**Background**

Installers of 19-inch equipment racks often leave two units empty beside an amplifier, switch or fan tray. The gap exposes cables and lets fingers and dropped screws in, yet air must still pass there. They need a 2U vented blank panel. The maker is a sheet-metal shop that builds rack cabinets.

**Goals**

- Leave at least one third of the opening between the posts free for air, in either direction, after finishing.
- Stop fingers and any object 6 mm or more across.
- Spring back from a 50 N push with a flat hand in the middle.
- Weigh no more than 350 g, so that one person can hold it while starting the screws.
- Come off from the front with an ordinary screwdriver, without disturbing neighbours.
- Have no edges or corners that catch hands or cables.

**Constraints**

- EIA-310, 19-inch, 2U: panel width 482.6 mm, in a space 88.9 mm high with panels directly above and below.
- Fixing holes are 465.1 mm apart across the rack and 76.2 mm apart in height. The posts have 9.5 mm square holes, and customers use M6 screws. Supply everything needed to fit the panel.
- Either post's holes may stand 1 mm out of place sideways.
- The clear opening between posts is at least 450 mm. Cables may lie 10 mm behind the posts' front faces.
- Indoor equipment rooms, normal humidity. Dark finish to match the cabinets, with no rust in service.
- 4,000 a year. This is a cheap product, so cost matters a great deal.
- The volume does not pay for a large tool dedicated to this panel. The shop's tools tear any strip of metal narrower than the sheet is thick.

---

**What the opening asks for**

The opening is 450 x 88.9 mm, or 40,005 mm². One third of that is 13,300 mm² of free area, counted after the finish has narrowed the vents. No vent may pass a 6 mm object.

The load that sets the structure is the 50 N push. The posts carry the panel only at its ends, so I take a beam of 450 mm span with ends free to turn. The moment in the middle is 50 x 450 / 4 = 5,625 N·mm.

**A flat plate or a folded one**

The simplest panel is a flat plate. In 1 mm steel, even with no vents, its section modulus is 88.1 x 1² / 6 = 14.7 mm³. The push then gives 383 MPa, against a yield of about 210 MPa for mild steel, so it stays bent.

A thicker flat plate could carry the load on the solid strips above and below the vents. Those strips total 23 mm, so the plate must be about 2.7 mm thick. The metal between vents must then be 2.7 mm wide too. With 5 mm holes, only about 24% of the opening stays free, and the panel weighs nearly 700 g. It misses both targets.

So I fold the top and bottom edges to the rear. Each solid border and its flange form an angle 11.55 mm high, 9 mm deep and 1 mm thick. The two together have a section modulus of about 41 mm³, which brings the stress down to 5,625 / 41 = 137 MPa. The middle sinks about 1.6 mm, and slightly more as the ears bend.

The 9 mm depth includes the face, so the flanges reach 8 mm behind the posts' front faces and stay clear of the cables.

**Steel, and how thick**

The sheet is cold-rolled mild steel, DC01. Aluminium of the same section would sink about three times as far, near 5 mm, to save mass that the brief does not ask us to save.

Sheet of 1.2 mm would be stiffer, but it needs 1.2 mm between holes. With 5 mm holes, the open share of the vent field drops from 63% to 59%. Air is the reason for buying this panel, so I choose 1.0 mm and accept the lower stiffness.

**The vent field**

Long slots would open more area, but they leave long, thin strips that a finger can bend. Round holes brace each other in every direction.

- **Size.** With a 6 mm hole, only the thickness of the coat would stop a 6 mm object. With 3 mm holes and 1 mm of metal between them, the same field leaves about 30% of the opening free after coating, which is too little. I choose 5 mm.
- **Pattern.** The holes stand 6 mm apart on a 60 degree stagger, which leaves 1.0 mm of metal between them, equal to the sheet thickness. A square grid with the same gap fits 737 holes in this field; the stagger fits 819.
- **Extent.** There are 78 columns, with 11 and 10 holes by turns. The field measures 405 x 65 mm over the holes and sits in the middle of the face.

The bare holes total 819 x 19.6 = 16,080 mm². A coat of about 0.08 mm narrows each to 4.84 mm, leaving 15,070 mm², or 38% of the opening.

**Fitting the rack**

The panel is 88.1 mm high, 0.8 mm less than its space. The flanges are 437 mm long, so they enter a 450 mm opening with 6.5 mm to spare at each end. The face continues beyond them as flat ears that rest on the posts.

Each ear has two slots, 9.5 mm long across the rack and 7 mm high. After coating, an M6 screw can sit about 1.67 mm off centre sideways, which covers the 1 mm error of the posts.

The screws also have 0.42 mm of play up and down. That is more than the 0.32 mm left at the top and bottom edges after coating, so the fitter centres the panel before tightening.

**Where the flange meets the ear**

The flange folds and the ear stays flat, so the sheet would tear between them. A relief 1.2 mm wide separates the two at each of the four places. The bend takes up the outer 2.2 mm of the face, and the relief is 3 mm deep, so it ends beyond the bend.

The corners of the ears and the free corners of the flanges have a 2 mm radius. That includes the ear's small corner beside each relief, with the flange end 1.2 mm away. Left square, it would stand proud of the rounded bend and could catch a hand, so the radius is worth a few more punch strokes per blank.

**Making 4,000 a year**

That volume means about 3.3 million holes a year. A laser would trace each one slowly and heat the narrow metal between them. A progressive die of this size is the dedicated tool that the brief rules out. A turret press with a cluster tool makes several holes per stroke from standard punches.

- **Punching.** One hole size on a regular grid suits the cluster. Its punches stand at twice the pitch, and offset hits fill in the rest. Each hole takes about 15.7 mm x 1 mm x 320 MPa = 5 kN. Slots, reliefs and outline are cut in the same set-up, so they lie true to the vents. The front face lies upward, which puts the burrs at the rear.
- **Nesting.** A 2000 x 1000 mm sheet holds 32 blanks, so the year needs 125 sheets.
- **Folding.** A press brake makes two bends with a 1.2 mm inside radius. The 9 mm flange is long enough to lie on a die opening of 6 to 8 mm, and the nearest vent is 11.55 mm from the flange's outer face, clear of that opening.
- **Coating.** Dark powder goes on after punching and folding. Pre-painted sheet would leave 819 bare hole edges to rust.

**Bought hardware**

A bag holds four M6 x 12 pan head screws, three plastic washers, one toothed steel washer, three plain M6 cage nuts for the square holes and one M6 bonding cage nut. The plastic washers protect the coat. Four of them would leave the panel without a reliable earth connection, so a loose mains wire behind it could make it live. At one screw, therefore, the toothed washer cuts through the panel's coat, and the teeth of the bonding nut cut through any paint on the post. Captive screws would add parts and labour to a cheap panel, so the screws stay loose.

**Order of work**

1. Punch the sheet, then break out, deburr and level the blanks.
2. Fold one flange, turn the blank round and fold the other.
3. Clean, coat and cure.
4. Check, then pack with the hardware bag.
5. At the rack, clip the cage nuts into the highest and lowest holes of the space, start all four screws, with the toothed washer on the one that enters the bonding nut, centre the panel and tighten.

**Check against the brief**

- **Free area, one third:** met, 38% after coating.
- **Objects of 6 mm:** met. The vents are 5 mm before coating, and the screws and washers close the slots.
- **50 N push:** to be tested. The flanges reach 137 MPa. If the posts held the ears fully rigid, the ears would see at most 50 x 450 / 8 = 2,810 N·mm on 13.7 mm³ between the reliefs, or 205 MPa. Both figures are under the typical 210 MPa, but DC01 can yield from as little as 140 MPa. That leaves the flanges almost no margin and the ears, on this bound, none. Before release, either the sheet must be ordered with a guaranteed yield above 205 MPa, or the ears' true share must be worked out and the flanges given more margin. Real ears flex and draw less. The perforated field under the hand needs the test most.
- **Mass, 350 g:** met, about 265 g with the coat.
- **Front removal:** met. Four screws come out, and the flanges clear the posts after 8 mm of travel.
- **Edges and corners:** to be tested after deburring and coating. The ear corners, those beside the reliefs included, have a 2 mm radius.
- **EIA-310 fit:** met. The panel is 482.6 mm wide before the coat, which adds less than 0.2 mm, and about 88.3 mm high with the coat, in 88.9 mm.
- **Posts 1 mm out:** met, with 1.67 mm available.
- **Opening of 450 mm:** met, with 437 mm flanges.
- **Cables at 10 mm:** met at rest, with 8 mm reached. A 50 N push in the middle uses up nearly all of the other 2 mm.
- **Fixings supplied:** met by the bag.
- **Dark finish:** dark grey, #303030. The match to the cabinets isn't shown; the shop has to give their colour and gloss before the powder is ordered.
- **Rust:** to be tested, also where the toothed washer cuts the coat.
- **Cost:** not costed. Sheet, punching, folding, powder and the hardware bag must be priced at 4,000 a year before release.
- **Tooling limits:** met. Standard punches do the work, and the metal between holes is as wide as the sheet is thick.

Two trade-offs remain. The thin sheet makes this a cover, not a shelf. The flat ears are the weak link, because the flanges must stop short of the posts. The earth bond must be measured before release, from the panel to the rack's earth, and again after the rust test. If it fails, a loose mains wire behind the panel could still make it live.

design.py (build123d, millimetres) builds the pieces and their assembly, and ends with product, the parts list, where each made piece names the folder of its shop programs. Its other words: bodies: what moves as one, the first standing still; order: each copy with the way it comes from, and how far; stands: false if it is held, hung or bolted down; mounted: what a wall, door or bench holds; part_of: the larger machine; yearly: how many are made in a year; spec: the ratings, loads, sizes and flows of such a product; tools: tool points with their payload.

FILE: design.py
"""2U vented blank panel for a 19-inch rack: one punched and folded steel sheet."""
from math import radians, sin

from build123d import *


# Mating face: EIA-310, rack 19, 2U
UNIT = 44.45
UNITS = 2
WIDTH = 482.6
HEIGHT = UNITS * UNIT - 0.8
SLOT_SPAN_X = 465.1
SLOT_SPAN_Z = 76.2
SLOT_LENGTH = 9.5  # for M6 rack screws
SLOT_WIDTH = 7

# Sheet and flanges
THICKNESS = 1
DEPTH = 9
FLANGE_LENGTH = 437  # passes the 450 between the posts
BEND_RADIUS = 1.2  # inside
CORNER_RADIUS = 2
RELIEF_WIDTH = 1.2
RELIEF_DEPTH = 3

# Vent field: staggered columns, long and short by turns
VENT_DIAMETER = 5  # before the coat, 63% of the field is open, and 40% of the face between the posts
VENT_PITCH = 6
VENT_ANGLE = 60
VENT_COLUMNS = 78
VENT_ROWS = 11  # in a long column; a short one has one less
COLUMN_PITCH = VENT_PITCH * sin(radians(VENT_ANGLE))

OUTER_RADIUS = BEND_RADIUS + THICKNESS
RELIEF_SPAN = FLANGE_LENGTH + RELIEF_WIDTH


def make_panel():
    """Origin in the middle of the front face; the flanges point to +y."""
    with BuildPart() as panel:
        # Channel: the face with both flanges
        with BuildSketch(Plane.YZ) as section:
            Rectangle(DEPTH, HEIGHT, align=(Align.MIN, Align.CENTER))
            fillet(section.vertices().group_by(Axis.X)[0], OUTER_RADIUS)
            with Locations((THICKNESS, 0)):
                Rectangle(DEPTH, HEIGHT - 2 * THICKNESS, align=(Align.MIN, Align.CENTER), mode=Mode.SUBTRACT)
            fillet(section.vertices().filter_by_position(Axis.X, THICKNESS / 2, 1.5 * THICKNESS), BEND_RADIUS)
        extrude(amount=FLANGE_LENGTH / 2, both=True)
        fillet(panel.edges().filter_by(Axis.Z).group_by(Axis.Y)[-1], CORNER_RADIUS)

        # Ears, with a relief beside each end of the flanges and all corners rounded
        with BuildSketch(Plane.XZ) as ears:
            Rectangle(WIDTH, HEIGHT)
            Rectangle(FLANGE_LENGTH, HEIGHT, mode=Mode.SUBTRACT)
            with GridLocations(RELIEF_SPAN, HEIGHT, 2, 2):
                SlotOverall(2 * RELIEF_DEPTH, RELIEF_WIDTH, rotation=90, mode=Mode.SUBTRACT)
            levels = ears.vertices().group_by(Axis.Y)
            fillet(levels[0] + levels[-1], CORNER_RADIUS)
        extrude(amount=-THICKNESS)

        # Mounting slots
        with BuildSketch(Plane.XZ):
            with GridLocations(SLOT_SPAN_X, SLOT_SPAN_Z, 2, 2):
                SlotOverall(SLOT_LENGTH, SLOT_WIDTH)
        extrude(amount=-THICKNESS, mode=Mode.SUBTRACT)

        # Vents: the long columns begin at the left, the short ones end at the right
        with BuildSketch(Plane.XZ):
            for shift, rows in ((-COLUMN_PITCH / 2, VENT_ROWS), (COLUMN_PITCH / 2, VENT_ROWS - 1)):
                with Locations((shift, 0)), GridLocations(2 * COLUMN_PITCH, VENT_PITCH, VENT_COLUMNS // 2, rows):
                    Circle(VENT_DIAMETER / 2)
        extrude(amount=-THICKNESS, mode=Mode.SUBTRACT)
    return panel.part


if __name__ == "__main__":
    assembly = Compound(children=[
        Location((0, 0, HEIGHT / 2)) * make_panel(),  # Panel-1
    ])

product = {
    "name": "2U vented rack blank panel",
    "yearly": 4000,
    "pieces": {"Panel": {"folder": "panel", "material": "steel DC01", "finish": "#303030 paint"}},
    "bodies": {"panel": ["Panel-1"]},
    "order": [{"put": ["Panel-1"]}],
    "stands": False,
    "mounted": ["Panel-1"],  # by its ears alone, with four M6 x 12 screws, washers and cage nuts that come loose in a bag
    "part_of": "19-inch rack",
    "spec": {
        "size": [WIDTH, DEPTH, HEIGHT],
        "grams": 265,
        "mates": [["Panel-1", "rack 19 2U"]],
        "swap": {"pull": [0, -1, 0], "grip": "Panel-1", "tools": True},  # no handle; the four screws are not captive
        "air": {"in": [0, -1, 0]},  # passive: the rack's fans move the air, either way
    },
}
